**Product**
A remote-controlled tracked robot that spreads disinfectant fog in barns, halls and yards while its operator stays outside. We sell it from our catalogue to disinfection contractors, farms and municipal services.

**Volume and cost**
- 100 a year
- Works cost: €12,000 each
- Tooling: €15,000 in all

**Fogging**
- Dry fog that leaves surfaces dry: 0.4 l/min for 30 minutes on one fill
- Wet mist: up to 1.5 l/min
- Fog carries 4 m in still air
- Aim by remote control: 80° to each side, from 20° down to 15° up
- Solution fillers take standard DIN 61 canister caps

**Driving**
- 4 km/h on the level
- Climbs 25° fully loaded, and turns on the spot
- Climbs a 100 mm kerb; at least 60 mm under the belly at all times
- Deck payload: 30 kg, solution included
- The driver sees all round, from the ground 5 m away to the ceiling

**Power**
- 48 V, to suit the customers' chargers
- 1,400 W electrical, for 1 hour at full power

**Size and mass**
- Passes a 900 mm clear doorway
- At most 2,000 mm long with the outlet pointing ahead, and 1,200 mm high
- At most 220 kg empty, for a van's ramp

**Surroundings and safety**
- 0 to 40 °C, rain, mud, hosing down, disinfectant spills
- Emergency stop to ISO 13850: it ends driving and fogging without help from software

---

## What the limits ask of the drives

I size at the mass limit: 220 kg, 30 kg of payload and 2 kg of fuel make 252 kg, or 2,470 N.

- **25° slope:** 2,470 × sin 25° = 1,044 N, plus 8% rolling resistance, gives 1,220 N. On an 86 mm pitch radius that is 53 N m for each of two sprockets.
- **Turning on the spot:** the ground run is 527 mm. At a friction of 0.8 the tracks resist with 0.8 × 2,470 × 0.527 / 4 = 260 N m. Over the 610 mm between tracks that is 427 N each. With rolling resistance it takes 45 N m.

Each side gets a 650 W brushless motor with a 30:1 gearbox, rated at 60 N m. The two ratings make 1,300 W, the 12 V loads take 95 W and the two brakes 2 × 48 V × 0.4 A = 38 W. With everything on at once that would be 1,433 W before losses, slightly over the 1,400 W.

So each driver is set to draw at most 620 W from the battery. With the converter at an estimated 90%, that makes 2 × 620 + 95 / 0.9 + 38 = 1,384 W in all. The torque stays, but steep climbs get slower: with drives at an estimated 75%, the 25° slope goes at 1,240 × 0.75 / 1,220 = 0.76 m/s, or 2.7 km/h.

At 4 km/h the motors turn at 3,700 rpm against a rated 3,000, so the drivers must weaken the field.

## Where 17 kilowatts come from

Drying 0.4 kg of water a minute takes 0.4 × 2.6 MJ / 60 s = 17 kW. This decides the fogger and, with it, the layout.

| Question | Chosen | Alternative | Why it loses |
|---|---|---|---|
| Fog source | Petrol pulse-jet | Electric heater | 17 kW against 1.4 kW available |
| Drive layout | Right-angle gearboxes, motors lying forward | Motors in line with the sprockets | Motor with brake (160 mm) and gear stages (86 mm) exceed the 196 mm on each side |
| Solution | Two equal tanks | One large tank | It takes the centreline from the camera mast; two equal ones share a mould |
| Hull | Welded sheet | Castings or mouldings | Their tools would use up the €15,000 |
| Lines to the fogger | Through the slew axis, twisting | Slip ring and rotary hose joints | ±80° does not need endless turning |

The fogger sits over the bow, the tanks over the rear, and the 14 kg battery lies low between them.

A battery of 1,440 Wh would last the hour only while new. This one has 130 cells of 5 Ah and 3.6 V, 13 in series and 10 abreast: 2,340 Wh. Aged to 80%, and at 0 °C with an estimated 85% of that, it still gives 1,591 Wh. At a pitch of 22.5 mm its case of 170 × 300 × 185 mm has 168 places in two layers, so the grips and sockets keep their room.

## Tracks that take a kerb

The nose of each track rises from a 76 mm wheel to a 128 mm idler, so a kerb meets a ramp. Three trailing arms a side keep the load spread at the kerb's edge. With the weight spread evenly, each arm bears 2,470 / 6 = 412 N. By a long arm's levers (127 and 94 mm) its shock bears 555 N. The spring has 350 N of preload and 85 N/mm, so nearly all of the 20 mm stroke remains.

Nine sprocket pockets in each row match the belt's 60 mm pitch. The lugs taper from 31 to 12 mm, so they roll in and out. The shaft's outer bearing sits inside the sprocket, 33 mm from the track's middle, to keep the overhang short. At 120 N m peak the shaft's 20 mm nose sees 120,000 / (π × 20³ / 16) = 76 MPa, before its keyway.

A snail cam on the idler's axle tightens the belt. It has no spring. A hard bump can slacken the top run, and the lugs may then brush the frame plates, 14 mm below them between rollers. That stays open: the top run's sag must be worked out from the arms' travel, and over 14 mm the tensioner needs a spring or the plates a lower top edge.

## Aiming a long barrel

The muzzle lies 966 mm ahead of the pitch axis. The cooling tube, resonator and barrel guard alone pull with about 16 N m: 1.2 kg at 0.56 m, 0.9 kg at 0.49 m and 0.9 kg at 0.53 m. Parts behind the axis take some of it back.

| Axis | Needed | Given |
|---|---|---|
| Pitch | 16 N m | 3.5 × 108/18 × 0.96 = 20 N m |
| Slew, on a 25° side slope | 16 × sin 25° = 7 N m | 3.5 × 84/18 × 0.96 = 16 N m |

Both motors are self-locking worm units. A knock on the barrel could strip a worm, so each pinion sits in a friction clutch set between the motor's 5 N m and the 10 N m that the worm holds. At 7.6 N m the teeth press with 7.6 / 0.0135 = 560 N. A steel pin inside each pinion's hub takes that load off the gear motor's shaft. Slew runs on a crossed roller bearing, pitch on two 16 mm trunnions in bronze bushes.

A raised barrel hides a strip of the way ahead. From the camera, 995 mm up, the line to the ground 5 m away passes the muzzle at 711 mm. The level muzzle reaches 690 mm, but at 2° up it reaches 724. A third pitch sensor therefore sees the toothed sector only while the barrel is level or lower, and the controller drives the tracks only while it does. A broken lead reads as a raised barrel. Fogging upward works only at a standstill.

## Solution, petrol and air

Each tank holds 7.3 litres. Engine pressure pushes the solution through a needle valve to a nozzle near the resonator's end. The petrol tank holds 2.0 litres. At an estimated 2.5 l/h that lasts 48 minutes. A demand regulator opens only to suction, so no petrol flows without moving air.

## Sheet, bar and one mould

| Pieces | Material | Process and what it asks |
|---|---|---|
| Hull, deck | Stainless steel 304 | Laser, bend, weld; 3 mm throughout the welded shell |
| Track frame plates, arms | Structural steel S355 | Laser; flat plates |
| Yoke, cradle, mast | Mild steel S235 | Laser, bend, weld, powder coat |
| Axles, drive shafts | Steel C45; idler axles S355 | Turning; running seats cut in one chucking where they must align |
| Wheels, sprockets | Aluminium 6061-T6 | Turning, then milling |
| Engine, pan, petrol tank | Stainless steel 304 | Tube, laser, turning and spinning, then TIG; the pan is cut and folded |
| Tanks | HDPE | Rotational moulding; rounded edges, 8 mm wall |
| Air cover | ASA | Filament printing |

Tracks, shocks, motors, battery, camera, pumps and solenoid valves are bought.

## Leads, hoses and the stop button

Two hoses and three cables pass through one gland on the slew axis and twist in the free length below it. The hoses have no joint inside the hull. The fogger's leads from the hull end in one 12-pin plug under its pan.

The stop button breaks a 12 V line that feeds the drivers' enable, the contactor, the brake relay and the fogger.

An operator outside can't reach that button, so the transmitter carries a second one with its own safety-rated radio. Its receiver stands on the rack beside the main fuse, and its contacts lie in the same line, ahead of the robot's button. They open when the second button is pressed or its signal is lost. They must also stay open until the operator resets them, which the receiver's specification doesn't ask for yet. The robot's controller has no part in it.

## Building and servicing it

1. Weld and coat the hull; slide in the drives from the rear.
2. Bolt on each track unit. Slide on track and sprocket together, then the outer wheels, and tighten the cam.
3. Fit battery, electronics and rear panel, then deck, mast, tanks and camera.
4. Drop in the turret, hang the cradle, set the pitch mesh and mount the fogger.
5. Close the bow hatch last. Through it a hand reaches the board's plugs, its 10 A fuse and the main fuse.

The battery charges in place, but comes out only with the deck and the electronics shelf off.

## Verdicts

| Target | Verdict |
|---|---|
| 100 a year; cost and tooling | Not costed: parts, labour and tools must be priced before release; laser-cut sheet, bought tracks and drives, and a single tank mould serve it |
| 900 mm doorway | Met: 776 mm over the axle ends |
| Length, height | Met: 1,760 of 2,000 mm at the worst pitch, antenna included, 1,060 of 1,200 mm |
| 220 kg | Met: 192 kg |
| 30 kg payload | Met standing: the deck alone, a 267 mm strip over a 328 mm opening, bears 300 × 328 / 8 / (267 × 3² / 6) = 31 MPa, and 304 yields at 205; jolts on the way to be tested |
| 4 km/h | Met: 5 km/h at 4,625 motor rpm |
| 25° slope, turning | Torque met: 53 and 45 of 60 N m; grip and tipping to be tested |
| 100 mm kerb | To be tested |
| 60 mm under the belly | Met with new tracks: 100 mm standing high, 71 mm with all shocks bottomed, 61 mm at the tail with only the rearmost two bottomed. Missed there once 2 mm of the 15 mm tread has worn off, so the rear shocks need a shorter stroke |
| 48 V, 1,400 W | Met: 48 V, and 1,384 W in steady running. Missed while both aiming motors draw their 2.4 A limit: 1,384 + 2 × 1.2 × 12 / 0.9 = 1,416 W, so the drivers' limits must drop to 600 W |
| 1 hour | Met: 2,340 × 0.8 × 0.85 = 1,591 Wh when aged and at 0 °C, for 1,384 W |
| 30 minutes of dry fog | Solution met: 14.6 / 0.4 = 36 min; petrol use, and whether surfaces stay dry, to be tested |
| 1.5 l/min, 4 m throw | To be tested; the valve is rated to 2 l/min |
| Aim | Met: ±90° for 80°, 27° down for 20°, 20° up for 15° |
| View | Met while driving: endless pan, tilt from −15° to +90°, and the barrel level or lower. Missed at a standstill in a narrow strip along the barrel when it is raised: the buyer must be asked whether that will do, or a second camera added |
| DIN 61 caps | Met: S60 × 6 necks |
| Weather, disinfectant | To be tested; for 40 °C the closed hull's temperature must be worked out, with 1,240 × 0.25 = 310 W of drive losses |
| Emergency stop | One hard-wired button on the robot and one on the transmitter, by safety-rated radio; the receiver's specification must still ask for a reset by the operator, then both are to be tested against ISO 13850 |

design.py (build123d, millimetres) builds the pieces and their assembly, and ends with product, the parts list, where each made piece names the folder of its shop programs. Its other words: bodies: what moves as one, the first standing still; joins: how the copies of a body hold; joints: a tree, each at 0 in the pose drawn; stops: copies that meet at the end of a range; loops: pins that close a linkage; couples: gears, screws, belts and cables; springs: their two ends; cables: drawn only; order: each copy with the way it comes from, and how far; show: about six seconds of the product at work; bends: pressed aside as the other moves; carries: the load of its use; yearly: how many are made in a year; spec: the ratings, loads, sizes and flows of such a product; drives: what moves each axis; tools: tool points with their payload. Part 1 of 5:

FILE: design.py
import math
from functools import cache, partial

from build123d import *


# x runs forward from the rear panel, y to the robot's left. A side is -1 on the right and 1 on the left.
SIDES = (-1, 1)
PITCH_OF = {3: 0.5, 4: 0.7, 5: 0.8, 6: 1, 8: 1.25, 10: 1.5, 12: 1.75}  # metric coarse
CLEAR = {3: 3.4, 4: 4.5, 5: 5.5, 6: 6.6, 8: 9, 10: 11}  # clearance holes
EDGE, RELIEF = 0.5, 3.15  # lead-in chamfer, thread relief
GRIP = 0.04  # the interference of plugs and strainers that are pushed on by hand
KEY_SOCKET, KEY_PILOT = (5, 6), (5.2, 7.5)  # across and deep, for a 5 mm hexagon key


def polar(radius, angle, centre=(0, 0)):
    return (centre[0] + radius * math.cos(math.radians(angle)), centre[1] + radius * math.sin(math.radians(angle)))


def circle_of(radius, count, first=0):
    return [polar(radius, first + 360 * k / count) for k in range(count)]


def grid(xs, ys):
    return [(x, y) for x in xs for y in ys]


def shifted(spots, by):
    return [(x + by[0], y + by[1]) for x, y in spots]


def about(half, middle=0):
    return (middle - half, middle + half)


# Hull
HULL_HALF, WALL, WALL_BEND = 205, 3, 4
HULL_INSIDE = HULL_HALF - WALL
FLOOR_Z, KNEE_Z, RIM_Z, SLOPE = 100, 245, 368, 43
FLOOR_TOP = FLOOR_Z + WALL
PANEL_T, PANEL_FOOT = 2, 106
SLOPE_LENGTH = 180
DECK_REAR, DECK_FRONT, NOSE_X, NOSE_Z = 137, 853, 900, 346
BOW_X, BOW_Z, SEAM_Z = 790, 225, 300
FRAME_KNEE = (PANEL_T, KNEE_Z - PANEL_T * math.tan(math.radians(90 - SLOPE) / 2))
FRAME_CREST = (PANEL_T + (RIM_Z - FRAME_KNEE[1]) / math.tan(math.radians(SLOPE)), RIM_Z)
HATCH_X, HATCH_HALF = (175, 828), 164
REAR_HATCH_Z, SLOPE_HATCH, REAR_HATCH_HALF = (132, 226), (20, 158), 178
BOW_HATCH, BOW_HATCH_HALF, BOW_LAP = (34, 132), 150, 24  # up the bow's slope: a hand reaches the board's plugs, its 10 A fuse and the main fuse
BOW_SCREWS = grid((BOW_HATCH[0] - BOW_LAP / 2, BOW_HATCH[1] + BOW_LAP / 2), (-BOW_HATCH_HALF - BOW_LAP / 2, 0, BOW_HATCH_HALF + BOW_LAP / 2))
GASKET_T, DECK_GAP, DECK_T = 3, 2, 3  # the bosses leave the foam two thirds of its thickness
DECK_Z = RIM_Z + DECK_GAP + DECK_T
DECK_BAR, DECK_BAR_T = (25, 316), 8  # under the mast
SPIGOT_D, DECK_BOSS_D = 7, 10  # of the welded bosses
RIM_SCREW_Y = 178
PANEL_LOW_Z, PANEL_ROWS, PANEL_EDGE_Y, PANEL_MID_Y = 124, (22, 168), 191, 63
MOUNT_X, MOUNT_Z, MOUNT_BOLTS = (300, 580), 260, (30, 22)  # the track frames bolt on at the bulkheads
BULKHEAD_T, BULKHEAD_TOP, BULKHEAD_LIP = 3, 300, 30
MOTOR_PLATE_T, MOTOR_FRAME_X, MOTOR_FRAME_Z, MOTOR_WINDOW = 6, 125, 266, (124, (128, 226))
NOTCH_HALF, NOTCH_Z, NOTCH_CORNER = 160, 246, 10  # the rear panel's leads cross the motor frame here, over an edge strip

# Electrics
BATTERY, BATTERY_X, PAD_T, BATTERY_TRAY_T, BATTERY_TRAY_H = (170, 300, 185), 440, 5, 2, 28
LOAD_PLUG, CHARGE_PLUG, PLUG_STROKE = (48, 36, 16), (30, 22, 10), 14  # SB 50 and XT90
LOAD_AT, CHARGE_AT = (-95, 105), (120, 125)  # y, and height on the pack: each plug lines up with a bulkhead's window
SHELF_T, SHELF_HALF, SHELF_TONGUE = 6, 150, (200, 42)
SHELF_SCREWS = grid((MOUNT_X[0] - 17, MOUNT_X[1] + 17), (-135, 135))
POST_H, POSTS = 30, grid((628, 772), (-138, 138))
RACK_Z = FLOOR_TOP + POST_H + SHELF_T
DRIVER, CONTACTOR, FUSE = (140, 90, 44), (56, 44, 50), (70, 26, 28)
CONVERTER, RECEIVER, VIDEO = (74, 74, 32), (56, 36, 18), (80, 54, 24)
BUSBAR, RELAY, RESISTOR, CHOPPER = (30, 70, 28), (42, 28, 36), (50, 20, 18), (74, 74, 32)
STOP_RECEIVER, STOP_RECEIVER_AT = (90, 28, 60), (700, -135)  # it stands on edge beside the main fuse
DRIVERS_AT, CONTACTOR_AT, CONVERTER_AT = grid((390,), (-90, 90)), (535, 0), (535, -110)
BUSBAR_AT, RELAY_AT, RESISTOR_AT, CHOPPER_AT = (232, 0), (350, 0), (435, 0), (535, 110)
FUSE_AT, RECEIVER_AT, VIDEO_AT, BOARD_AT = (720, -105), (700, 130), (700, 80), (710, -5)
EAR = 7  # from a case to its screws
BOARD, BOARD_HOLES, BOARD_LIFT = (150, 100, 1.6), grid((-70, 0, 70), (-45, 45)), 10
PLUGS = {"supply": (66, -12), "drivers": (-50, -34), "contactor": (-25, -34), "pitch": (4, -34), "fogger": (42, -34),  # no two are alike; the turret's lie toward the bow's hatch
         "camera": (-52, 34), "stop button": (-28, 34), "video": (-8, 34), "receiver": (12, 34), "slew": (40, 34), "stop receiver": (66, -34)}

# Rear panel: places are (up the slope, y)
STOP_AT, ANTENNA_AT, SOCKET_AT, WINDOW_AT = (90, 118), (142, 118), (93, 38), (80, -78)
WINDOW, WINDOW_CUT, WINDOW_SCREWS = (110, 130), (90, 106), grid((-47, 47), (-57, 57))
WINDOW_HINGE = (49, 15)  # up the slope from its middle, and off the panel
WINDOW_DEPTH, TERMINAL_L, POLE, BREAKER_L = 43, 13, 18, 80  # a breaker is 18 wide for each pole
BREAKER_Y, GAUGE_Y, GAUGE_WIDTH, SERVICE_Y = -31, 9, 42, 40  # from the window's middle
BREAKER_POLES, GAUGE_POLES, SERVICE_POLES = grid(about(28), about(POLE / 2, BREAKER_Y)), grid(about(12), (GAUGE_Y,)), grid(about(28), (SERVICE_Y,))
BREAKER_SCREWS, GAUGE_SCREWS, SERVICE_BREAKER_SCREWS = grid(about(12), (BREAKER_Y,)), grid(about(31), (GAUGE_Y,)), grid(about(12), (SERVICE_Y,))
WINDOW_UNIT_SCREWS = BREAKER_SCREWS + GAUGE_SCREWS + SERVICE_BREAKER_SCREWS
CABLE_LUG_SEAT, CABLE_LUG_T, CABLE_LUG_L, CABLE_LUG_D = WINDOW_DEPTH + 7, 2, 24, 8

# Tracks: places are (x, z); widths count from the track's middle
TRACK_Y, TRACK_WIDTH, BELT_T, TREAD_H, TRACK_PITCH = 305, 150, 12, 15, 60
LUG_H, LUG_LANE = 18, (18, 42)
LUG_ROOT, LUG_TIP = 34, 12  # along the track: a lug tapers to roll into the sprocket's pocket and out again
CHEVRON, SIPE, EDGE_GROOVES = 35, (3, 3), (58, 64, 70)  # the tread: a sipe's width and depth, and the fine grooves along each edge
ROAD_WHEEL_D, ROLLER_D, NOSE_WHEEL_D, IDLER_D, SPROCKET_D = 110, 84, 76, 128, 160
AXLE_Z = TREAD_H + BELT_T + ROAD_WHEEL_D / 2
ROAD_WHEELS = [(x, AXLE_Z) for x in (215, 482, 742)]
ROLLERS = [(x, 280) for x in (170, 405, 742)]
SPROCKET, IDLER, NOSE_WHEEL = (46, 177), (890, 252), (835, 152)
FRAME_IN, FRAME_T, FRAME_Z, FRAME_X = 35, 5, (229, 290), (150, 824)
INNER_FRAME_T = 8  # the mounts are welded to the inner plate alone
ARM_IN, ARM_T, ARM_WIDTH = 26, 8, 36  # steering bends the arms' plates across their thickness
NOSE_IN, NOSE_T = 29, 6
NOSE_LEG = (18, 15)  # radii at its root and round the nose wheel's axle, where the lugs pass it by 5
FRAME_OUT, INNER_FRAME_OUT, ARM_OUT, NOSE_OUT = FRAME_IN + FRAME_T, FRAME_IN + INNER_FRAME_T, ARM_IN + ARM_T, NOSE_IN + NOSE_T
FRAME_FACES = {-1: INNER_FRAME_OUT, 1: FRAME_OUT}
LONG_ARM, SHORT_ARM = (184, 102), (142, 67)  # from the pivot to the axle, and to the shock
ARMS, PIVOT_Z, SHOCK_LEAN = (LONG_ARM, LONG_ARM, SHORT_ARM), (215, 215, 210), (24, 24, 38)
ARM_ANGLES = [180 + math.degrees(math.asin((z - AXLE_Z) / arm[0])) for arm, z in zip(ARMS, PIVOT_Z)]
PIVOTS = [polar(-arm[0], angle, wheel) for arm, angle, wheel in zip(ARMS, ARM_ANGLES, ROAD_WHEELS)]
SHOCK_LENGTH, SHOCK_STROKE, SHOCK_EYE, SHOCK_SEATS = 125, 20, 20, (23, 102)
SHOCK_PIN_D, SHOCK_COLLAR, SHOCK_PLAY, SHOCK_THREAD = 12, 18, 0.2, 18  # 2050 N at full stroke bends a pin with 200 MPa
SHOCK_FEET = [polar(arm[1], angle, pivot) for arm, angle, pivot in zip(ARMS, ARM_ANGLES, PIVOTS)]
SHOCK_HEADS = [polar(SHOCK_LENGTH, 90 + lean, foot) for lean, foot in zip(SHOCK_LEAN, SHOCK_FEET)]
TENSION_BLOCK, BLOCK_SIDE, IDLER_SLOT = (800, IDLER[1]), 20, (-18, 10)
CAM_REACH, CAM_RISE, CAM_T = 36, 10, 8  # a snail cam on the idler's axle: its reach as drawn, and its rise in a quarter turn
CAM_BLOCK = (IDLER[0] - CAM_REACH - BLOCK_SIDE / 2, IDLER[1])
MOUNT_TUBE, MOUNT_FLANGE, MOUNT_FLANGE_T = 40, (84, 68), 8
AXLE_D, AXLE_BODY, AXLE_END, AXLE_HOLE = 20, 25, 83, 20.3
WHEEL_WIDTH, WHEEL_SEAT, WHEEL_BEARING = 28, 12, (20, 42, 12)  # bearing 6004-2RS
WHEEL_DISH, WHEEL_RIM, WHEEL_HUB, WHEEL_GROOVE = 2, 6, 50, 5
ARM_SPACER, FRAME_SPACER = 23, 17
INNER_SPACER = FRAME_OUT + FRAME_SPACER - INNER_FRAME_OUT
AXLE_JOURNAL = ARM_OUT + ARM_SPACER + WHEEL_BEARING[2] - 1
PIVOT_D, BUSH_D, BUSH_FLANGE_T = 16, 20, 1.5

# Drive: lengths count outward from the robot's middle
TOOTH_COUNT, TOOTH_CIRCLE, TOOTH_PHASE = 9, 66, 90
RING_BORE, RING_T, RING_IN, DISC_HALF = 82, 17, 56, 15
POCKET, POCKET_CORNER = ((59, 12), (92, 22)), 7.5  # radius and half width
HUB_D, HUB_FLANGE, HUB_FLANGE_T, HUB_SCREWS = 40, 78, 8, circle_of(30, 6)
SHAFT_D, SHAFT_BEARING, SHAFT_NOSE = 25, (25, 47, 12), 20  # bearing 6005
GEARBOX_FACE = HULL_INSIDE - MOTOR_PLATE_T
GEARBOX_SCREWS, GEARBOX_D, MOTOR_Y, GEARBOX_RATIO = circle_of(35, 4, 45), 80, 70, 30  # 80 frame: four M6 on 70
HOUSING_PILOT, HOUSING_FLANGE_T, HOUSING_END = 54, 10, 286
INNER_BEARING, OUTER_BEARING, SHAFT_START = 200, 266, 160
HUB_START = TRACK_Y - DISC_HALF
HUB_END = TRACK_Y + DISC_HALF + HUB_FLANGE_T
HUB_KEY, NOSE_KEY = (8, 7, 32, 4, 309), (6, 6, 28, 3.5, 177)  # DIN 6885: width, height, length, depth, middle

# Tray, tanks, mast and camera
TRAY_X, TRAY_HALF, TRAY_T, TRAY_H, TRAY_SHOULDER = (135, 402), 200, 1.5, 59, 318
TRAY_SLOT, TRAY_SLOT_PITCH, TRAY_SLOT_ROWS = (26, 6), 49, (12, 25.5, 39, 52)
TRAY_SCREWS = grid((160, 385), (-RIM_SCREW_Y, RIM_SCREW_Y))
TRAY_TOP = DECK_Z + TRAY_T
TANK, TANK_AT, TANK_CORNER, TANK_EDGE = (192, 130, 393), (242, 111), 36, 12  # 7.3 litres
TANK_WALL = 8  # at 0.3 bar it bears 4.3 MPa and bulges 3 of the 5 mm to the mast
NECK_X, NECK_D, NECK_H, NECK_HOLE = 3, 60, 25, 50  # S60 x 6, for a DIN 61 cap
SPOUT_X, SPOUT_D, SPOUT_H, SPOUT_HOLE = 60, 30, 14, 24  # M30 x 2
UNION_D, UNION_NECK, UNION_FLANGE_T, UNION_TAIL = 36, 22, 2, (30, 5.5, 9.5)  # its two tails' length, offset and height
TAIL_SPLAY, STRAINER = 20, (16, 30)  # the tails spread, to leave room for their hose clips
LUG_X, LUG_T, TANK_BAR_Z, TANK_BAR_T, TANK_BAR_SCREWS = (300, 350), 5, 771, 5, grid((339,), (-25, 25))
NEST_T = 20
MAST_IN, MAST_T, MAST_X, MAST_TOP, MAST_ROD = 37, 4, (250, 325), 794, (152, 712)
MAST_FOOT_T, MAST_SCREWS, MAST_CABLE = 6, grid((215, 352), (-32, 32)), (285, 0)
WEB_X, WEB_T, WEB_TIES = 316, 3, grid((-26, 0, 26), (520, 620))
HOSE_D, HOSE_GLANDS = 10, grid((382,), (-32, 32))
CAMERA_X, CAMERA_D, CAMERA_SEAM, CAMERA_TILT_Z, CAMERA_CHEEK = 248, 130, 870, 995, 40
CAMERA_PLATE_SCREWS, BUFFERS, BUFFER_H = grid((-40, 40), (-20, 20)), grid((-52, 52), (-52, 52)), 20
CAMERA_PLATE_Z, CAMERA_PLATE_T = MAST_TOP + MAST_T, 6
CAMERA_Z = CAMERA_PLATE_Z + CAMERA_PLATE_T + BUFFER_H

# Slew and pitch: places count from the slew axis
SLEW_X, PITCH_Z, ELEVATION, PITCH_RANGE = 708, 580, 11, (-27, 20)
SLEW_RANGE, SLEW_STOP, PITCH_STOPS = 90, 95, (PITCH_RANGE[0] - 2, PITCH_RANGE[1] + 2)  # a sensor ends each range, and steel meets steel just past it
PLATE_T, BASE_X, BASE_HALF = 6, (-105, 117), 190
BASE_SCREWS = grid((-92, 104), (-RIM_SCREW_Y, RIM_SCREW_Y))
WELL = ((-76, 104), (-72, 124))  # the deck's opening
SLEW_BEARING, SLEW_PITCH_D = (55, 120, 15), 85
SLEW_INNER_SCREWS, SLEW_OUTER_SCREWS = circle_of(32.5, 8, 22.5), circle_of(52.5, 8, 22.5)
SLEW_HUB_D, SLEW_HUB_H, SLEW_BORE = 83, 15, 46  # V-ring VA 85: shaft 83, hole 86, fitted width 9
STUD_D, STUD_H, STUD_SPIGOT, STUD_CIRCLE = 12, 7, 8, 85  # the slew stops, under the yoke's foot
YOKE_STUDS = [polar(STUD_CIRCLE, side * (SLEW_STOP + 2 * math.degrees(math.asin(STUD_D / 2 / STUD_CIRCLE)))) for side in SIDES]
SLEW_GLAND_D, SLEW_GLAND_H = 32, 35  # M32 x 1.5
HUB_LINES = {"solution": (HOSE_D, 6, 0), "pressure": (HOSE_D, -6, 0), "fogger": (6.5, 0, 8.5), "pitch motor": (4, -2.5, -9), "pitch sensor": (3, 2.5, -9)}  # diameter and place in the gland
YOKE_Z, YOKE_IN, YOKE_WIDTH, GUSSET_TABS = DECK_Z + SLEW_HUB_H, 137, 72, (18, 46)
YOKE_TOP = YOKE_Z + PLATE_T
MODULE, BACKLASH, PINION_TEETH, SLEW_TEETH, SECTOR_TEETH = 1.5, 0.15, 18, 84, 108
GEAR_T, SLIP_BOSS, SLIP_JOURNAL, SLIP_END, SLIP_LIFT = 8, 9, 13, 30, 5  # each pinion sits on a slip hub
SLIP_WASHER_D, SLIP_WASHER_T, SLIP_FLATS = 23, 2, 10  # the sector's tips pass outside the washer
DISC_SPRING, SLIP_NUT_T = (23, 12.2, 1), 4  # to DIN 2093: outside, bore, thickness
# 1210 N on two dry bronze faces of 9 mm mean radius: at a friction of 0.25 to 0.35 the pinion slips at 5.4 to 7.6 N m, between the motor's 5 and the 10 that the worm bears
DISC_SPRING_FREE, DISC_SPRING_SQUEEZE = 1.6, 0.45  # a second nut locks the setting
DISC_SPRING_SET = DISC_SPRING_FREE - DISC_SPRING_SQUEEZE
SLEW_CENTRES, PITCH_CENTRES = MODULE * (PINION_TEETH + SLEW_TEETH) / 2, MODULE * (PINION_TEETH + SECTOR_TEETH) / 2
WORM_SCREWS, BRACKET_T, BRACKET_DROP = grid((-35, 13), (-15, 15)), 3, 35
PIN_LAND, PIN_NECK, PIN_COLLAR, PIN_HOLE, PIN_PRESS = (7.98, 6), 7.7, (18, 2), 12, 0.03  # each slip hub runs on a pin: diameters, with lengths
WORM_SHAFT_END, PIN_SEAT = 15, BRACKET_T + BRACKET_DROP  # from the gearbox's face
PIN_L = PIN_SEAT - WORM_SHAFT_END - 1
BRACKET_POSTS, SLEW_SENSORS = grid((-48, 62), (54, 106)), grid((26, -26), (40,))  # for the left limit and the right
MARK_D, MARK_CIRCLE, PINION_HOLE = 12, math.hypot(*SLEW_SENSORS[0]), 26  # an M8 sensor needs a gap of 1.5 diameters
SLEW_MARKS = [polar(MARK_CIRCLE, math.degrees(math.atan2(y, x)) + side * (SLEW_RANGE + math.degrees(MARK_D / 2 / MARK_CIRCLE))) for side, (x, y) in zip(SIDES, SLEW_SENSORS)]
PITCH_PINION = polar(PITCH_CENTRES, ELEVATION - 90, (0, PITCH_Z))
PITCH_SENSOR_R, PITCH_FACE, SECTOR_Y, SECTOR_SPAN = 64, -81, -63, (-5.5, 14.5)  # the span counts teeth
SECTOR_TABS, TAB_WIDTH, JIG_D, JIG_HOLES = (-8, 22), 12, 8, grid((40,), (-5, 27))
MESH_SETTING = 1.5  # the pitch gearbox slides so far each way in its slots, to set the backlash
SECTOR_ENDS = [360 * k / SECTOR_TEETH for k in SECTOR_SPAN]
PITCH_SENSORS = [polar(PITCH_SENSOR_R, edge + limit - 90, (0, PITCH_Z)) for edge, limit in zip((*SECTOR_ENDS, SECTOR_ENDS[0]), (*PITCH_RANGE[::-1], 0))]  # an edge of the sector uncovers one at each limit, and the third when the barrel rises above level
BOX_X, BOX_LOW, BOX_ROOF, BOX_BOLTS = (-90, 43), 462, (519, 534), (520, 546)  # the roof slopes, to clear the pan at both stops
BOX_INSIDE, LID_SCREWS, BOX_GROMMET = PLATE_T - YOKE_IN, grid((503,), (-117, -95)), (-75, 502.5)
GUARD_X, GUARD_TOP, GUARD_CORNER, GUARD_FLOOR, GUARD_POCKET, GUARD_DRAIN = (-23, BOX_X[1]), 508, 6, 7, 32, 4
GUARD_DEPTH, GUARD_SCREWS = GUARD_FLOOR + PIN_SEAT - BRACKET_T, shifted(WORM_SCREWS[::2], PITCH_PINION)
GUARD_NOTCH, GUARD_RECESS = (MODULE * (SECTOR_TEETH + 2) + 4, SECTOR_Y + PLATE_T / 2 + 2 - PITCH_FACE - BRACKET_T), (12, 3)  # diameter and depth, for the sector and for a screw's head
CRADLE_HALF, CRADLE_T, CRADLE_FLOOR, CRADLE_EAR, CRADLE_REACH, CRADLE_LENGTH = 123.5, 5, -20, 22, 152, 80
STRAP_WIDTH, STRAP_T, STRAP_TOP, STRAP_SCREWS = 50, 4, 155, grid((-14, 14), (-141, 141))
TRUNNION_D, TRUNNION_SPIGOT, TRUNNION_STUD, TRUNNION_PLAY, TRUNNION_FLOAT = 16, (12, 3), 14, 0.2, 2  # the right one locates the cradle, the left one floats
TRUNNION_SEAT, TRUNNION_HEAD, TRUNNION_RELIEF, BUSH_COLLAR = 20, (22, 3), (6.2, 2.15), 24
TRUNNION_L = YOKE_IN + PLATE_T + TRUNNION_FLOAT + TRUNNION_PLAY - CRADLE_HALF

# Fogger: stations count along the barrel from the pitch axis
BARREL_Y, BARREL_H, MUZZLE = -40, 80, 966
PAN_X, PAN_Y, PAN_T, PAN_H = (-215, 100), (-108, 117), 2, 45
PAN_TOP = CRADLE_FLOOR + PAN_T
PAN_SCREWS = grid((-26, 26), (-88, 14))
CONNECTOR_AT, PAN_GROMMETS = (0, 24), grid((-125, 62), (16,))  # under the pitch axis; the leads that go down through the pan
CONNECTOR_FACE, CONNECTOR_TAIL, CONNECTOR_REACH, CONNECTOR_TURN, CONNECTOR_ARM = 10, 13, 8.5, 26, 29  # M12 A, IEC 61076-2-101
DRUM, DRUM_D, DRUM_WRAP, GUARD_T = (-150, 255), 140, 230, 1
BARREL_GUARD_END, BARREL_GUARD_D = 796, 82
VENT_D, VENT_PITCH, DRUM_VENT_STEP, BARREL_VENT_ROWS = 9, 24, 9.5, 22
JACKET_D, INNER_JACKET_D, COOLING_D, TUBE_T = 129, 102, 60, 1
INNER_JACKET, RIB_T, FRONT_RIB_T, RING_PLATE_T = (-135, 150), 3, 4, 2
CHAMBER, CHAMBER_D, CONE_END, RESONATOR_D, RESONATOR_END, HOT_T = (-120, 20), 76, 100, 34, 880, 1.5
DOSING_AT, SPIDER_AT, BOSS_D, BOSS_L, BOSS_TOP = 830, 860, 12, 11, 26
GROWTH = 8  # the resonator is so much longer when hot
NOZZLE_PORT = (BOSS_D + GROWTH + 4, DOSING_AT + GROWTH / 2)
FEED_PIPE, FEED_D, FEED_OUT, FEED_LUGS = (360, DOSING_AT - 8), 8, 52, (380, 680)  # on the barrel's left; long enough to be cold at the hose
INTAKE_FACE, INTAKE_D, INTAKE_COLLAR, INTAKE_BORE, PLUG_AT, PLUG_SEAT = -196, 34, 42, 22, -172, 19.5
CARB_FLANGE, CARB_FLANGE_T, CARB_BOLTS, CARB_LENGTH, CARB_BELL = 66, 6, circle_of(25, 2), 50, 14
CARB_FACE, CARB_THROAT, CARB_SEAT = INTAKE_FACE - 0.85, 21, 14
NEEDLE_D, NEEDLE_THREADS, NEEDLE_RELIEF, NEEDLE_SET = 6, ((7, 31), (86, 108)), (4.4, 2.15), -0.8  # from the carburettor's axis: the needle reaches out through the air cover
NEEDLE_NUT, NEEDLE_NUT_THREAD, KNOB_SEAT = (12, 68), 10, 93  # across flats and long
VALVE_T, VALVE_SCREWS, COVER_SCREWS = 4, circle_of(27.5, 4, 45), circle_of(37, 2)
VALVE_FACE = CARB_FACE - CARB_LENGTH - VALVE_T
JET_TAIL, JET_STUD, JET_THREAD_END, JET_STEP, JET_TIP = -28, -18.5, -5, 6, 20.5  # the air jet, from under its head
JET_HEAD, JET_FLATS, JET_BORES = (13, 4), 10, (3.5, 1.5)
COVER, COVER_REAR, COVER_V = (92, 75), VALVE_FACE - 24, (-36, 70)
IGNITION, IGNITION_AT, IGNITION_SCREWS = (40, 28, 50), (-28, 86), ((-38, 86), (-18, 86))
PUMP, PUMP_D, PUMP_V, PUMP_LUG_V, PUMP_POST, PUMP_STROKE = (-215, 92), 38, 148, 120, 38, 150
FOOT, FOOT_SCREW, SADDLE_AT = 26, 18, 50
PETROL, PETROL_D, PETROL_AT, PETROL_SADDLES, FILLER_AT = (-200, 140), 89, (72, 38), (-120, 60), -70  # 2 litres
SADDLE_SCREWS = 28
COMPRESSOR_AT, FUEL_VALVE_AT, SOLUTION_VALVE_AT = (-196, -44), (-203, 0), (101, -84)
SOLUTION_PORTS, SOLUTION_DROP, SOLUTION_COIL, SOLUTION_SCREWS = (-9, 9), 13, 5, grid((-11,), (-7, 7))
PETROL_PORT, PICK_UP, PETROL_STRAINER, ELBOW_REACH = -33, 170, (6.5, 30), (21, 16)
FUEL_PUMP_AT, FUEL_PUMP_TAIL, FUEL_PUMP_SCREWS = (-180, 58), (22, 14, 30), grid((0,), about(20))  # its two tails' length, offset and drop
REGULATOR_AT, REGULATOR_SEAT, REGULATOR_TAILS, REGULATOR_SCREWS, PAN_TONGUE = (-244, 44), 60, (10, 20), grid((0,), about(12)), 20  # its diaphragm lies beside the fuel jet, 27 lower
FUEL_PORT_H, TAP_REACH, CHECK_VALVE_L, SWITCH_REACH = 11, (31, 68), 28, (5, 23)
TAP_AT = (PLUG_AT, BARREL_Y - INTAKE_COLLAR / 2 - TAP_REACH[0])

LOW, HIGH = (Align.CENTER, Align.CENTER, Align.MIN), (Align.CENTER, Align.CENTER, Align.MAX)
CUT = Mode.SUBTRACT


# Sketches and features that many pieces share


def outline(*points):
    """A face through points. A third number rounds that corner, or chamfers it if negative."""
    corners, edges = [], []
    for k, point in enumerate(points):
        here, size = Vector(*point[:2]), point[2] if len(point) > 2 else 0
        back, on = ((Vector(*points[(k + step) % len(points)][:2]) - here).normalized() for step in (-1, 1))
        half = math.radians(back.get_angle(on)) / 2
        reach = size / math.tan(half) if size > 0 else -size
        corners.append((here + back * reach, here + (back + on).normalized() * (size / math.sin(half) - size) if size > 0 else None, here + on * reach))
    for (start, middle, end), following in zip(corners, corners[1:] + corners[:1]):
        if (end - start).length > 1e-6:
            edges.append(Edge.make_line(start, end) if middle is None else Edge.make_three_point_arc(start, middle, end))
        if (following[0] - end).length > 1e-6:
            edges.append(Edge.make_line(end, following[0]))
    face = Face(Wire(edges))
    return face if face.normal_at().Z > 0 else -face


def contour(*points):
    """The half section of a turned piece, from (radius, z) points."""
    return Plane.XZ * outline(*points)


def strip(points, t, radius):
    """The section of a bent sheet: one face runs through points, and the metal lies to the left of it."""
    ways = [(Vector(*b) - Vector(*a)).normalized() for a, b in zip(points, points[1:])]
    near, far = [], []
    for point, before, after in zip(points, ways[:1] + ways, ways + ways[-1:]):
        left = Vector(-before.Y - after.Y, before.X + after.X) / (1 + before.dot(after))
        turn = before.cross(after).Z
        radii = (0, 0) if abs(turn) < 1e-6 else (radius + t, radius) if turn > 0 else (radius, radius + t)
        near.append((*point, radii[0]))
        far.append((point[0] + left.X * t, point[1] + left.Y * t, radii[1]))
    return outline(*near, *far[::-1])


def oblong(xs, ys, radius=0):
    return outline((xs[0], ys[0], radius), (xs[1], ys[0], radius), (xs[1], ys[1], radius), (xs[0], ys[1], radius))


def rod(d, z0, z1, mode=Mode.ADD):
    with Locations((0, 0, (z0 + z1) / 2)):
        Cylinder(d / 2, abs(z1 - z0), mode=mode)


def block(xs, ys, zs, radius=0, mode=Mode.ADD):
    extrude(Plane.XY.offset(zs[0]) * oblong(xs, ys, radius), zs[1] - zs[0], dir=(0, 0, 1), mode=mode)


def hexagon(flats, z0, z1, mode=Mode.ADD, plane=Plane.XY):
    extrude(plane.offset(z0) * outline(*circle_of(flats / math.sqrt(3), 6)), z1 - z0, dir=plane.z_dir, mode=mode)


def holes(d, spots, plane=Plane.XY, reach=40):
    """Holes square to a plane, to reach on both sides of it."""
    with Locations(*[plane.location * Pos(*spot) for spot in spots]):
        Cylinder(d / 2, 2 * reach, mode=CUT)


def tapped(d, depth, place):
    """A blind thread that goes down from a place, with its deeper core hole."""
    with Locations(place):
        rod(d, -depth, 0, CUT)
        rod(round(d - PITCH_OF[d] + 0.01, 1), -depth - 3 * PITCH_OF[d], 0, CUT)


def key_socket(top):
    hexagon(KEY_SOCKET[0], top - KEY_SOCKET[1], top, CUT)
    rod(KEY_PILOT[0], top - KEY_PILOT[1], top, CUT)


def two_flats(width, z0, z1):
    for side in SIDES:
        block(about(20), about(10, side * (width / 2 + 10)), (z0, z1), mode=CUT)


def teeth(count):
    """The outline of an involute gear, with a tooth on +x."""
    pitch = MODULE * count / 2
    base, root, tip = pitch * math.cos(math.radians(20)), pitch - 1.25 * MODULE, pitch + MODULE
    involute = lambda r: math.sqrt((r / base) ** 2 - 1) - math.acos(base / r)
    half = lambda r: math.degrees((math.pi * MODULE / 2 - BACKLASH) / (2 * pitch) + involute(pitch) - involute(max(r, base)))
    start, edges = max(base, root), []
    for k in range(count):
        middle = 360 * k / count
        flanks = [[Vector(*polar(r, middle + way * half(r))) for r in (start, (start + tip) / 2, tip)] for way in (-1, 1)]
        feet = [Vector(*polar(root, middle + turn)) for turn in (-half(root), half(root), 360 / count - half(root))]
        edges += [Edge.make_three_point_arc(*flanks[0]), Edge.make_three_point_arc(flanks[0][2], polar(tip, middle), flanks[1][2]), Edge.make_three_point_arc(*flanks[1][::-1]), Edge.make_line(feet[1], feet[2])]
        if base > root:
            edges += [Edge.make_line(feet[0], flanks[0][0]), Edge.make_line(flanks[1][0], feet[1])]
    return Face(Wire(edges))


# Frames that pieces are placed in
SLOPE_PLANE = Plane((0, 0, KNEE_Z), x_dir=(math.cos(math.radians(SLOPE)), 0, math.sin(math.radians(SLOPE))), z_dir=(-math.sin(math.radians(SLOPE)), 0, math.cos(math.radians(SLOPE))))
REAR_PLANE = Plane((0, 0, 0), x_dir=(0, 0, 1), z_dir=(-1, 0, 0))
BOW_PLANE = Plane((BOW_X, 0, FLOOR_Z), x_dir=(NOSE_X - BOW_X, 0, BOW_Z - FLOOR_Z), z_dir=(BOW_Z - FLOOR_Z, 0, BOW_X - NOSE_X))
PANEL_LOW_SCREWS = grid((PANEL_LOW_Z,), (-PANEL_EDGE_Y, -PANEL_MID_Y, PANEL_EDGE_Y, PANEL_MID_Y))
PANEL_HIGH_SCREWS = grid(PANEL_ROWS, about(PANEL_EDGE_Y)) + grid(PANEL_ROWS[1:], about(PANEL_MID_Y))
DECK_SCREWS = TRAY_SCREWS + shifted(BASE_SCREWS, (SLEW_X, 0))
MOUNT_SCREWS = [spot for x in MOUNT_X for spot in grid(about(MOUNT_BOLTS[0], x), about(MOUNT_BOLTS[1], MOUNT_Z))]
FLIP = Rot(180, 0, 0)


def ears(case, at=(0, 0)):
    return grid(about(case[0] / 2 + EAR, at[0]), (at[1],))


SHELF_CASES = [*[(DRIVER, at) for at in DRIVERS_AT], (CONTACTOR, CONTACTOR_AT), (CONVERTER, CONVERTER_AT), (BUSBAR, BUSBAR_AT), (RELAY, RELAY_AT), (RESISTOR, RESISTOR_AT), (CHOPPER, CHOPPER_AT)]
SHELF_UNITS = [spot for case, at in SHELF_CASES for spot in ears(case, at)]
RACK_UNITS = [spot for case, at in ((FUSE, FUSE_AT), (RECEIVER, RECEIVER_AT), (VIDEO, VIDEO_AT), (STOP_RECEIVER, STOP_RECEIVER_AT)) for spot in ears(case, at)]


# Hull


def make_hull_floor():
    with BuildPart() as floor:
        extrude(Plane.XZ * strip([(PANEL_T, FLOOR_Z), (BOW_X, FLOOR_Z), (NOSE_X, BOW_Z), (NOSE_X, SEAM_Z)], WALL, WALL_BEND), HULL_INSIDE, both=True)
        holes(8.2, POSTS, Plane.XY.offset(FLOOR_Z), 5)  # the posts' spigots
        extrude(BOW_PLANE * oblong(BOW_HATCH, about(BOW_HATCH_HALF), 12), 5, both=True, mode=CUT)
        holes(DECK_BOSS_D + 0.2, BOW_SCREWS, BOW_PLANE, 5)
    return floor.part


def make_hull_frame():
    with BuildPart() as frame:
        extrude(Plane.XZ * strip([(NOSE_X, SEAM_Z), (NOSE_X, NOSE_Z), (DECK_FRONT, RIM_Z), FRAME_CREST, FRAME_KNEE, (PANEL_T, FLOOR_TOP)], WALL, WALL_BEND), HULL_INSIDE, both=True)
        block(HATCH_X, about(HATCH_HALF), about(5, RIM_Z), 12, CUT)
        extrude(REAR_PLANE * oblong(REAR_HATCH_Z, about(REAR_HATCH_HALF), 4), 8, both=True, mode=CUT)
        extrude(SLOPE_PLANE * oblong(SLOPE_HATCH, about(REAR_HATCH_HALF), 8), 8, both=True, mode=CUT)
        holes(SPIGOT_D + 0.2, PANEL_LOW_SCREWS, REAR_PLANE, 8)
        holes(SPIGOT_D + 0.2, PANEL_HIGH_SCREWS, SLOPE_PLANE, 8)
        holes(DECK_BOSS_D + 0.2, DECK_SCREWS, Plane.XY.offset(RIM_Z), 5)
    return frame.part


def make_hull_boss():
    """Its thread is blind, so that no water follows the screw."""
    with BuildPart() as boss:
        revolve(contour((0, -15), (5, -15, -EDGE), (5, 0), (SPIGOT_D / 2, 0), (SPIGOT_D / 2, WALL - 0.2, -0.3), (0, WALL - 0.2)), Axis.Z)
        tapped(5, 10, Pos(0, 0, WALL - 0.2))
    return boss.part


def make_deck_boss():
    """Blind too. The deck, or the bow's hatch, is screwed down onto its head."""
    with BuildPart() as boss:
        revolve(contour((0, -15), (DECK_BOSS_D / 2, -15, -EDGE), (DECK_BOSS_D / 2, 0), (7, 0), (7, DECK_GAP, -0.3), (0, DECK_GAP)), Axis.Z)
        tapped(6, 10, Pos(0, 0, DECK_GAP))
    return boss.part


def make_hull_side():
    corner = WALL + WALL_BEND
    with BuildPart() as side:
        extrude(outline((PANEL_T, FLOOR_Z), (BOW_X, FLOOR_Z, corner), (NOSE_X, BOW_Z, corner), (NOSE_X, NOSE_Z, corner), (DECK_FRONT, RIM_Z, corner), (*FRAME_CREST, corner), (*FRAME_KNEE, corner)), WALL / 2, both=True)
        holes(HOUSING_PILOT + 0.3, [SPROCKET])
        holes(CLEAR[6], shifted(GEARBOX_SCREWS, SPROCKET))
        holes(CLEAR[8], MOUNT_SCREWS)
    return side.part


def make_motor_plate():
    rear, top = PANEL_T + WALL, MOTOR_FRAME_Z
    with BuildPart() as plate:
        extrude(outline((rear, 134), (rear + 20, 134, 4), (rear + 20, FLOOR_TOP), (MOTOR_FRAME_X, FLOOR_TOP), (MOTOR_FRAME_X, top), (70, top), (rear + 30, 232), (rear, 232)), MOTOR_PLATE_T / 2, both=True)
        holes(HOUSING_PILOT + 0.3, [SPROCKET])
        holes(CLEAR[6], shifted(GEARBOX_SCREWS, SPROCKET))
    return plate.part


def make_motor_frame():
    """Ties the two motor plates together against the pull of the tracks."""
    half, zs = MOTOR_WINDOW
    with BuildPart() as frame:
        block(about(HULL_INSIDE), (FLOOR_TOP, MOTOR_FRAME_Z), (0, WALL))
        block(about(half), zs, about(5), 6, CUT)
        block(about(NOTCH_HALF), (NOTCH_Z, RIM_Z), about(5), NOTCH_CORNER, CUT)
    return frame.part


def make_bulkhead():
    with BuildPart() as bulkhead:
        extrude(Plane.XZ * strip([(BULKHEAD_T / 2, FLOOR_TOP), (BULKHEAD_T / 2, BULKHEAD_TOP), (-BULKHEAD_LIP, BULKHEAD_TOP)], BULKHEAD_T, WALL_BEND), HULL_INSIDE, both=True)
        for y in about(95):  # air passes from bay to bay
            extrude(Plane.YZ * oblong(about(60, y), (145, 255), 25), 5, both=True, mode=CUT)
        holes(SPIGOT_D + 0.2, shifted(SHELF_SCREWS[:2], (-MOUNT_X[0], 0)), Plane.XY.offset(BULKHEAD_TOP), 5)
    return bulkhead.part


def make_battery_tray():
    t, top = BATTERY_TRAY_T, BATTERY_TRAY_H
    x, y = (size / 2 + 0.5 + t for size in BATTERY[:2])
    with BuildPart() as tray:
        extrude(Plane.XZ * strip([(-x, top), (-x, 0), (x, 0), (x, top)], t, t), y - 3 * t, both=True)
        extrude(Plane.YZ * strip([(-y, top), (-y, 0), (y, 0), (y, top)], t, t), x - 3 * t, both=True)
        block(about(x - 28), about(y - 28), about(5), 15, CUT)
    return tray.part


def make_battery_pad():
    with BuildPart() as pad:
        block(about(BATTERY[0] / 2 - 4), about(BATTERY[1] / 2 - 4), (0, PAD_T), 8)
    return pad.part


def make_rack_post():
    with BuildPart() as post:
        revolve(contour((0, -WALL), (4, -WALL, -EDGE), (4, 0), (7, 0), (7, POST_H, -EDGE), (0, POST_H)), Axis.Z)
        tapped(5, 12, Pos(0, 0, POST_H))
    return post.part


def make_shelf():
    with BuildPart() as shelf:
        block((MOUNT_X[0] - BULKHEAD_LIP + 2, MOUNT_X[1] + BULKHEAD_LIP - 2), about(SHELF_HALF), (0, SHELF_T), 8)
        block((SHELF_TONGUE[0], MOUNT_X[0]), about(SHELF_TONGUE[1]), (0, SHELF_T), 8)  # carries the busbar
        holes(CLEAR[5], SHELF_SCREWS)
        holes(4, SHELF_UNITS)
    return shelf.part


def make_rack():
    with BuildPart() as rack:
        block((POSTS[0][0] - 13, POSTS[-1][0] + 23), about(SHELF_HALF), (-SHELF_T, 0), 8)
        holes(CLEAR[5], POSTS)
        holes(4, RACK_UNITS)
        holes(3, shifted(BOARD_HOLES, BOARD_AT))
    return rack.part


def make_control_board():
    with BuildPart() as board:
        block(about(BOARD[0] / 2), about(BOARD[1] / 2), (0, BOARD[2]))
        holes(3.2, BOARD_HOLES)
    return board.part


def make_deck_gasket():
    with BuildPart() as gasket:
        block((DECK_REAR, DECK_FRONT - 2), about(HULL_HALF - 1), (0, GASKET_T), 3)
        block(HATCH_X, about(HATCH_HALF), about(5), 12, CUT)
        holes(14.4, DECK_SCREWS)
    return gasket.part


def make_deck():
    with BuildPart() as deck:
        block((TRAY_X[0], DECK_FRONT), about(HULL_HALF), (-DECK_T, 0), 3)
        block([SLEW_X + x for x in WELL[0]], WELL[1], about(5), 8, CUT)
        holes(CLEAR[6], DECK_SCREWS)
        holes(CLEAR[6], MAST_SCREWS)
        holes(16.3, [MAST_CABLE, *HOSE_GLANDS])
    return deck.part


def make_deck_bar():
    with BuildPart() as bar:
        block(about(DECK_BAR[0] / 2), about(DECK_BAR[1] / 2), (-DECK_BAR_T, 0), 3)
        holes(6, [(0, y) for _, y in MAST_SCREWS[:2]])
    return bar.part


def hatch_blank(t):
    block((BOW_HATCH[0] - BOW_LAP, BOW_HATCH[1] + BOW_LAP), about(BOW_HATCH_HALF + BOW_LAP), (0, t), BOW_LAP / 2)


def make_hatch_gasket():
    with BuildPart() as gasket:
        hatch_blank(GASKET_T)
        block(BOW_HATCH, about(BOW_HATCH_HALF), about(5), 12, CUT)
        holes(14.4, BOW_SCREWS)
    return gasket.part


def make_bow_hatch():
    with BuildPart() as hatch:
        hatch_blank(DECK_T)
        holes(CLEAR[6], BOW_SCREWS)
    return hatch.part


def make_rear_panel():
    with BuildPart() as panel:
        extrude(Plane.XZ * strip([polar(SLOPE_LENGTH, SLOPE, (0, KNEE_Z)), (0, KNEE_Z), (0, PANEL_FOOT)], PANEL_T, 3), HULL_HALF, both=True)
        holes(CLEAR[5], PANEL_LOW_SCREWS, REAR_PLANE, 5)
        holes(CLEAR[5], PANEL_HIGH_SCREWS, SLOPE_PLANE, 5)
        holes(22.3, [STOP_AT, SOCKET_AT], SLOPE_PLANE, 5)
        holes(16.3, [ANTENNA_AT], SLOPE_PLANE, 5)  # N-type bulkhead
        holes(CLEAR[4], shifted(WINDOW_SCREWS, WINDOW_AT), SLOPE_PLANE, 5)
        extrude(SLOPE_PLANE * oblong(about(WINDOW_CUT[0] / 2, WINDOW_AT[0]), about(WINDOW_CUT[1] / 2, WINDOW_AT[1]), 3), 5, both=True, mode=CUT)
    return panel.part


# Track frames and suspension


def frame_plate(t):
    (rear, front), (low, top), lobe = FRAME_X, FRAME_Z, 21
    keel = PIVOT_Z[2] - 4
    with BuildPart() as plate:
        with BuildSketch() as web:
            add(outline((rear, low, 12), (PIVOTS[0][0] - 44, low, 12), (PIVOTS[0][0] - 18, PIVOT_Z[0] - lobe, 22), (PIVOTS[0][0] + 18, PIVOT_Z[0] - lobe, 22), (PIVOTS[0][0] + 44, low, 12),
                        (PIVOTS[1][0] - 44, low, 12), (PIVOTS[1][0] - 18, PIVOT_Z[1] - lobe, 22), (PIVOTS[1][0] + 16, PIVOT_Z[1] - lobe, 22), (PIVOTS[1][0] + 30, keel, 12),
                        (PIVOTS[2][0] - 28, keel, 10), (PIVOTS[2][0] - 12, PIVOT_Z[2] - lobe, 14), (front, PIVOT_Z[2] - lobe, 18), (front, top, 20), (rear, top, 4)))
            with Locations(*ROLLERS):
                Circle(19)
        extrude(amount=t / 2, both=True)
        holes(AXLE_HOLE, ROLLERS)
        holes(10.5, PIVOTS)
        holes(SHOCK_PIN_D + 0.2, SHOCK_HEADS)
        holes(8.5, [TENSION_BLOCK])
    return plate.part


def make_frame_plate():
    return frame_plate(FRAME_T)


def make_inner_frame_plate():
    return frame_plate(INNER_FRAME_T)


def make_mount_tube():
    with BuildPart() as tube:
        length = TRACK_Y - INNER_FRAME_OUT - HULL_HALF - MOUNT_FLANGE_T
        block(about(MOUNT_TUBE / 2), about(MOUNT_TUBE / 2), (0, length), 6)
        block(about(MOUNT_TUBE / 2 - 3), about(MOUNT_TUBE / 2 - 3), (0, length), 3, CUT)
    return tube.part


def make_mount_flange():
    with BuildPart() as flange:
        block(about(MOUNT_FLANGE[0] / 2), about(MOUNT_FLANGE[1] / 2), (0, MOUNT_FLANGE_T), 10)
        holes(8, grid(about(MOUNT_BOLTS[0]), about(MOUNT_BOLTS[1])))
        holes(12, [(0, 0)])  # vents the tube
    return flange.part


def arm_plate(length, shock):
    with BuildPart() as arm:
        with BuildSketch():
            SlotCenterPoint((length / 2, 0), (0, 0), ARM_WIDTH)
        extrude(amount=ARM_T)
        holes(BUSH_D, [(0, 0)])
        holes(SHOCK_PIN_D + 0.2, [(shock, 0)])
        holes(AXLE_HOLE, [(length, 0)])
    return arm.part


def make_long_arm():
    return arm_plate(*LONG_ARM)


def make_short_arm():
    return arm_plate(*SHORT_ARM)

def make_nose_plate():
    (x, z), roller = IDLER, ROLLERS[2]
    root = (x - 14, z)
    heading = math.degrees(math.atan2(NOSE_WHEEL[1] - root[1], NOSE_WHEEL[0] - root[0]))
    flank = math.degrees(math.acos((NOSE_LEG[0] - NOSE_LEG[1]) / math.dist(root, NOSE_WHEEL)))
    with BuildPart() as plate:
        with BuildSketch():
            for a, b, width in ((roller, TENSION_BLOCK, 38), (TENSION_BLOCK, (x + IDLER_SLOT[1], z), 40)):
                SlotCenterPoint(((a[0] + b[0]) / 2, (a[1] + b[1]) / 2), a, width)
            with BuildLine():  # the tapered leg
                toe = CenterArc(NOSE_WHEEL, NOSE_LEG[1], heading - flank, 2 * flank)
                Polyline(toe @ 1, *[polar(NOSE_LEG[0], heading + way * flank, root) for way in (1, -1)], toe @ 0)
            make_face()
            SlotCenterPoint((x + sum(IDLER_SLOT) / 2, z), (x + IDLER_SLOT[1], z), AXLE_HOLE, mode=CUT)
        extrude(amount=NOSE_T / 2, both=True)
        holes(AXLE_HOLE, [roller, NOSE_WHEEL])
        holes(8.5, [TENSION_BLOCK, CAM_BLOCK])
    return plate.part


def make_tension_block():
    with BuildPart() as bar:
        Box(BLOCK_SIDE, BLOCK_SIDE, 2 * NOSE_IN)
        for end in (Pos(0, 0, NOSE_IN), FLIP * Pos(0, 0, NOSE_IN)):
            tapped(8, 17, end)
    return bar.part


def make_tension_cam():
    """Three quarter circles, struck from the corners of a square. A key in the axle's outer end turns it against its block, and the axle's nuts lock it."""
    centres = circle_of(CAM_RISE / math.sqrt(2), 4, 135)
    with BuildPart() as cam:
        with BuildSketch():
            with BuildLine():
                arcs = [CenterArc(centres[k], CAM_REACH + (k - 1.5) * CAM_RISE, 90 * k, 90) for k in range(3)]
                toe, heel = arcs[0] @ 0, arcs[-1] @ 1
                Polyline(heel, (toe.X, heel.Y / 2), toe)
            make_face()
        extrude(amount=CAM_T / 2, both=True)
        holes(AXLE_BODY + 0.2, [(0, 0)])
    return cam.part


def make_pivot_pin():
    shoulder, r = ARM_IN - BUSH_FLANGE_T - 0.2, PIVOT_D / 2 - 0.03
    with BuildPart() as pin:
        revolve(contour((0, -FRAME_IN), (r, -FRAME_IN, -EDGE), (r, -shoulder), (11, -shoulder, -0.3), (11, shoulder, -0.3), (r, shoulder), (r, FRAME_IN, -EDGE), (0, FRAME_IN)), Axis.Z)
        for end in (Pos(0, 0, FRAME_IN), FLIP * Pos(0, 0, FRAME_IN)):
            tapped(10, 18, end)
    return pin.part


def make_arm_bush():
    """Its flange lies inside, between the arm and the pin's shoulder."""
    r, bore, flange = BUSH_D / 2 + 0.035, PIVOT_D / 2 + 0.03, ARM_T + BUSH_FLANGE_T  # pressing closes the bore by 0.05
    with BuildPart() as bush:
        revolve(contour((bore, 0, -0.3), (r, 0, -0.3), (r, ARM_T), (13, ARM_T), (13, flange), (bore, flange, -0.3)), Axis.Z)
    return bush.part


def axle(shoulder):
    """Shoulders for the plates, journals for the 6004 bearings, M12 ends, and a socket in the outer one."""
    half = [(AXLE_BODY / 2, shoulder, -EDGE), (AXLE_D / 2 - 0.005, shoulder), (AXLE_D / 2 - 0.005, AXLE_JOURNAL, -EDGE), (4.7, AXLE_JOURNAL), (4.7, AXLE_JOURNAL + RELIEF), (6, AXLE_JOURNAL + RELIEF), (6, AXLE_END, -1.2), (0, AXLE_END)]
    with BuildPart() as shaft:
        revolve(contour(*half, *[(p[0], -p[1], *p[2:]) for p in half[::-1]]), Axis.Z)
        key_socket(AXLE_END)
    return shaft.part


def make_arm_axle():
    return axle(ARM_IN)


def make_wheel_axle():
    return axle(NOSE_IN)


def make_idler_axle():
    return axle(NOSE_IN)


def make_roller_axle():
    return axle(FRAME_IN)


def sleeve(bore, outside, length):
    with BuildPart() as tube:
        revolve(contour((bore / 2, 0, -EDGE), (outside / 2, 0, -0.3), (outside / 2, length, -0.3), (bore / 2, length, -EDGE)), Axis.Z)
    return tube.part


def make_arm_spacer():
    return sleeve(AXLE_D + 0.25, 26, ARM_SPACER)


def make_frame_spacer():
    return sleeve(AXLE_D + 0.25, 26, FRAME_SPACER)


def make_inner_spacer():
    return sleeve(AXLE_D + 0.25, 26, INNER_SPACER)


def shock_pin(inside, inner_face, outer_face):
    """One piece from plate to plate. Its collar is bolted to the inner plate; the outer bolt seats on its end."""
    r, collar, eye = SHOCK_PIN_D / 2 - 0.03, SHOCK_COLLAR / 2, SHOCK_EYE / 2 + SHOCK_PLAY
    start, end = EDGE - inner_face, outer_face
    with BuildPart() as pin:
        revolve(contour((0, start), (r, start, -0.3), (r, -inside), (collar, -inside, -0.3), (collar, -eye, -0.3), (r, -eye), (r, end, -0.3), (0, end)), Axis.Z)
        for face in (Pos(0, 0, end), Pos(0, 0, start) * FLIP):
            tapped(8, SHOCK_THREAD, face)
    return pin.part


def make_lower_shock_pin():
    return shock_pin(ARM_IN, ARM_OUT, ARM_OUT)


def make_upper_shock_pin():
    return shock_pin(FRAME_IN, INNER_FRAME_OUT, FRAME_OUT)


def shock_sleeve(inside):
    return sleeve(SHOCK_PIN_D + 0.2, SHOCK_COLLAR, inside - SHOCK_EYE / 2 - SHOCK_PLAY)


def make_lower_sleeve():
    return shock_sleeve(ARM_IN)


def make_upper_sleeve():
    return shock_sleeve(FRAME_IN)


def wheel(d, hole=0, count=0):
    r, seat, top = d / 2, WHEEL_BEARING[1] / 2 - 0.012, WHEEL_SEAT + WHEEL_BEARING[2]
    web = WHEEL_WIDTH - WHEEL_DISH
    with BuildPart() as body:
        revolve(contour((seat, WHEEL_DISH, -EDGE), (r - WHEEL_RIM, WHEEL_DISH), (r - WHEEL_RIM, 0), (r, 0, 2), (r, WHEEL_WIDTH, 2), (r - WHEEL_RIM, WHEEL_WIDTH), (r - WHEEL_RIM, web), (18, web, -EDGE), (18, top), (seat, top)), Axis.Z)
        rod(44.5, WHEEL_SEAT - 1.85, WHEEL_SEAT, CUT)  # DIN 472 groove
        revolve(contour((WHEEL_HUB / 2, web - WHEEL_GROOVE), (r - WHEEL_RIM, web - WHEEL_GROOVE), (r - WHEEL_RIM, web), (WHEEL_HUB / 2, web)), Axis.Z, mode=CUT)
        if count:
            holes(hole, circle_of((WHEEL_HUB / 2 + r - WHEEL_RIM) / 2, count, 90))
    return body.part


def make_road_wheel():
    return wheel(ROAD_WHEEL_D, 12, 6)


def make_idler():
    return wheel(IDLER_D, 16, 6)


def make_roller():
    return wheel(ROLLER_D)


def make_nose_wheel():
    return wheel(NOSE_WHEEL_D)


def shock_eye(z):
    with Locations(Location((0, 0, z), (90, 0, 0))):
        Cylinder(11, SHOCK_EYE)
        Cylinder(SHOCK_PIN_D / 2, 2 * SHOCK_EYE, mode=CUT)


def make_shock_body():
    seat = SHOCK_SEATS[1]
    with BuildPart() as body:
        revolve(contour((5.05, 48), (13, 48, -1), (13, seat), (23, seat), (23, seat + 6, -2), (8, seat + 6), (8, SHOCK_LENGTH - 7), (0, SHOCK_LENGTH - 7), (0, 60 + SHOCK_STROKE), (10, 60 + SHOCK_STROKE), (10, 54), (5.05, 54)), Axis.Z)
        shock_eye(SHOCK_LENGTH)
    return body.part


def make_shock_rod():
    seat = SHOCK_SEATS[0]
    with BuildPart() as piston:
        revolve(contour((0, 7), (8, 7), (8, seat - 7), (23, seat - 3), (23, seat), (5, seat), (5, 54), (9.95, 54), (9.95, 60), (0, 60)), Axis.Z)
        shock_eye(0)
    return piston.part


def make_shock_buffer():
    """The body lands on it 4 mm before the end of the stroke."""
    seat = SHOCK_SEATS[0]
    with BuildPart() as buffer:
        revolve(contour((5, seat), (11, seat), (11, seat + 9, 2), (5, seat + 9)), Axis.Z)
    return buffer.part


def make_shock_spring():
    wire, mean, turns = 7, 37, 6.5
    height = SHOCK_SEATS[1] - SHOCK_SEATS[0] - wire
    with BuildPart() as spring:
        with BuildLine() as coil:
            Helix(height / turns, height, mean / 2, center=(0, 0, SHOCK_SEATS[0] + wire / 2))
        with BuildSketch(Plane(coil.line @ 0, z_dir=coil.line % 0)):
            Circle(wire / 2)
        sweep(is_frenet=True)
    return spring.part


# Track: the belt wraps these wheels counter-clockwise, as seen from the right
WRAP = [(SPROCKET, SPROCKET_D / 2), (ROAD_WHEELS[0], ROAD_WHEEL_D / 2), (ROAD_WHEELS[2], ROAD_WHEEL_D / 2), (NOSE_WHEEL, NOSE_WHEEL_D / 2), (IDLER, IDLER_D / 2), (ROLLERS[2], ROLLER_D / 2), (ROLLERS[0], ROLLER_D / 2)]


def belt_line(depth):
    """The line that runs so far outside the belt's inner face. It starts where the belt meets the sprocket."""
    leaves = [math.degrees(math.atan2(b[1] - a[1], b[0] - a[0]) - math.acos((r - s) / math.dist(a, b))) for (a, r), (b, s) in zip(WRAP, WRAP[1:] + WRAP[:1])]
    edges = []
    for k, (centre, r) in enumerate(WRAP):
        start, turn, (following, s) = leaves[k - 1], (leaves[k] - leaves[k - 1]) % 360, WRAP[(k + 1) % len(WRAP)]
        edges.append(Edge.make_three_point_arc(*[polar(r + depth, start + turn * share, centre) for share in (0, 0.5, 1)]))
        edges.append(Edge.make_line(polar(r + depth, leaves[k], centre), polar(s + depth, leaves[k], following)))
    return edges, leaves[-1] % 360


def make_track():
    cords, meets = belt_line(BELT_T / 2)
    length = sum(edge.length for edge in cords)
    count = round(length / TRACK_PITCH)
    first = math.radians(TOOTH_PHASE + 2.5 * 360 / TOOTH_COUNT - meets) * (SPROCKET_D + BELT_T) / 2

    def station(k):
        """x along the belt, y across it, z outward from its cords."""
        run = (first + k * length / count) % length
        for edge in cords:
            if run <= edge.length:
                way = edge % (run / edge.length)
                return Plane(edge @ (run / edge.length), x_dir=way, z_dir=(way.Y, -way.X, 0)).location
            run -= edge.length

    top, half = BELT_T / 2 + TREAD_H, TRACK_WIDTH / 2
    with BuildPart() as bar:
        extrude(Plane.XZ * outline((-8, 0), (8, 0), (4, top - 1), (-4, top - 1)), half - 3, both=True)
        extrude(Plane.XZ * outline((-15, 0), (15, 0), (11, top), (-11, top)), 15, both=True)
        for side in SIDES:  # a sipe in each half, and two in the middle block
            block(about(SIPE[0] / 2), about(24, side * 43), (top - 1 - SIPE[1], top), mode=CUT)
            block(about(SIPE[0] / 2, side * 5), about(11), (top - SIPE[1], top), mode=CUT)
    with BuildPart() as studs:
        for side in SIDES:
            place = Location((0, side * 48), side * CHEVRON)
            with BuildSketch(), Locations(place):
                add(outline((-19, -9, 6), (19, -3.5, 2.5), (19, 3.5, 2.5), (-19, 9, 6)))
            extrude(amount=top - 1)
            with BuildSketch(Plane.XY.offset(top - 1)), Locations(place):
                SlotOverall(24, 4)
            extrude(amount=-SIPE[1], mode=CUT)
        with BuildSketch():  # the waisted pad between two bars
            Rectangle(26, 44)
            with Locations(*grid((0,), about(29))):
                Circle(16, mode=CUT)
        extrude(amount=BELT_T / 2 + 1.5)
    taper = outline((-LUG_ROOT / 2, -3), (LUG_ROOT / 2, -3), (LUG_TIP / 2, -BELT_T / 2 - LUG_H), (-LUG_TIP / 2, -BELT_T / 2 - LUG_H))
    with BuildPart() as lugs:
        for y in (LUG_LANE[0], -LUG_LANE[1]):
            extrude(Plane.XZ.offset(-y) * taper, LUG_LANE[1] - LUG_LANE[0], dir=(0, 1, 0))
    with BuildPart() as track:
        extrude(Face(Wire(belt_line(BELT_T)[0]), [Wire(belt_line(0)[0])]), half, both=True)
        skin = Face(Wire(belt_line(BELT_T + 1)[0]), [Wire(belt_line(BELT_T - 1)[0])])
        for y in (side * y for side in SIDES for y in EDGE_GROOVES):
            extrude(Pos(0, 0, y) * skin, 0.75, both=True, mode=CUT)
        add([solid.moved(station(k + step)) for k in range(count) for part, step in ((bar.part, 0), (lugs.part, 0), (studs.part, 0.5)) for solid in part.solids()])
        block((0, NOSE_X), (-TREAD_H, 0), about(TRACK_WIDTH), mode=CUT)  # the floor flattens the tread
    return track.part
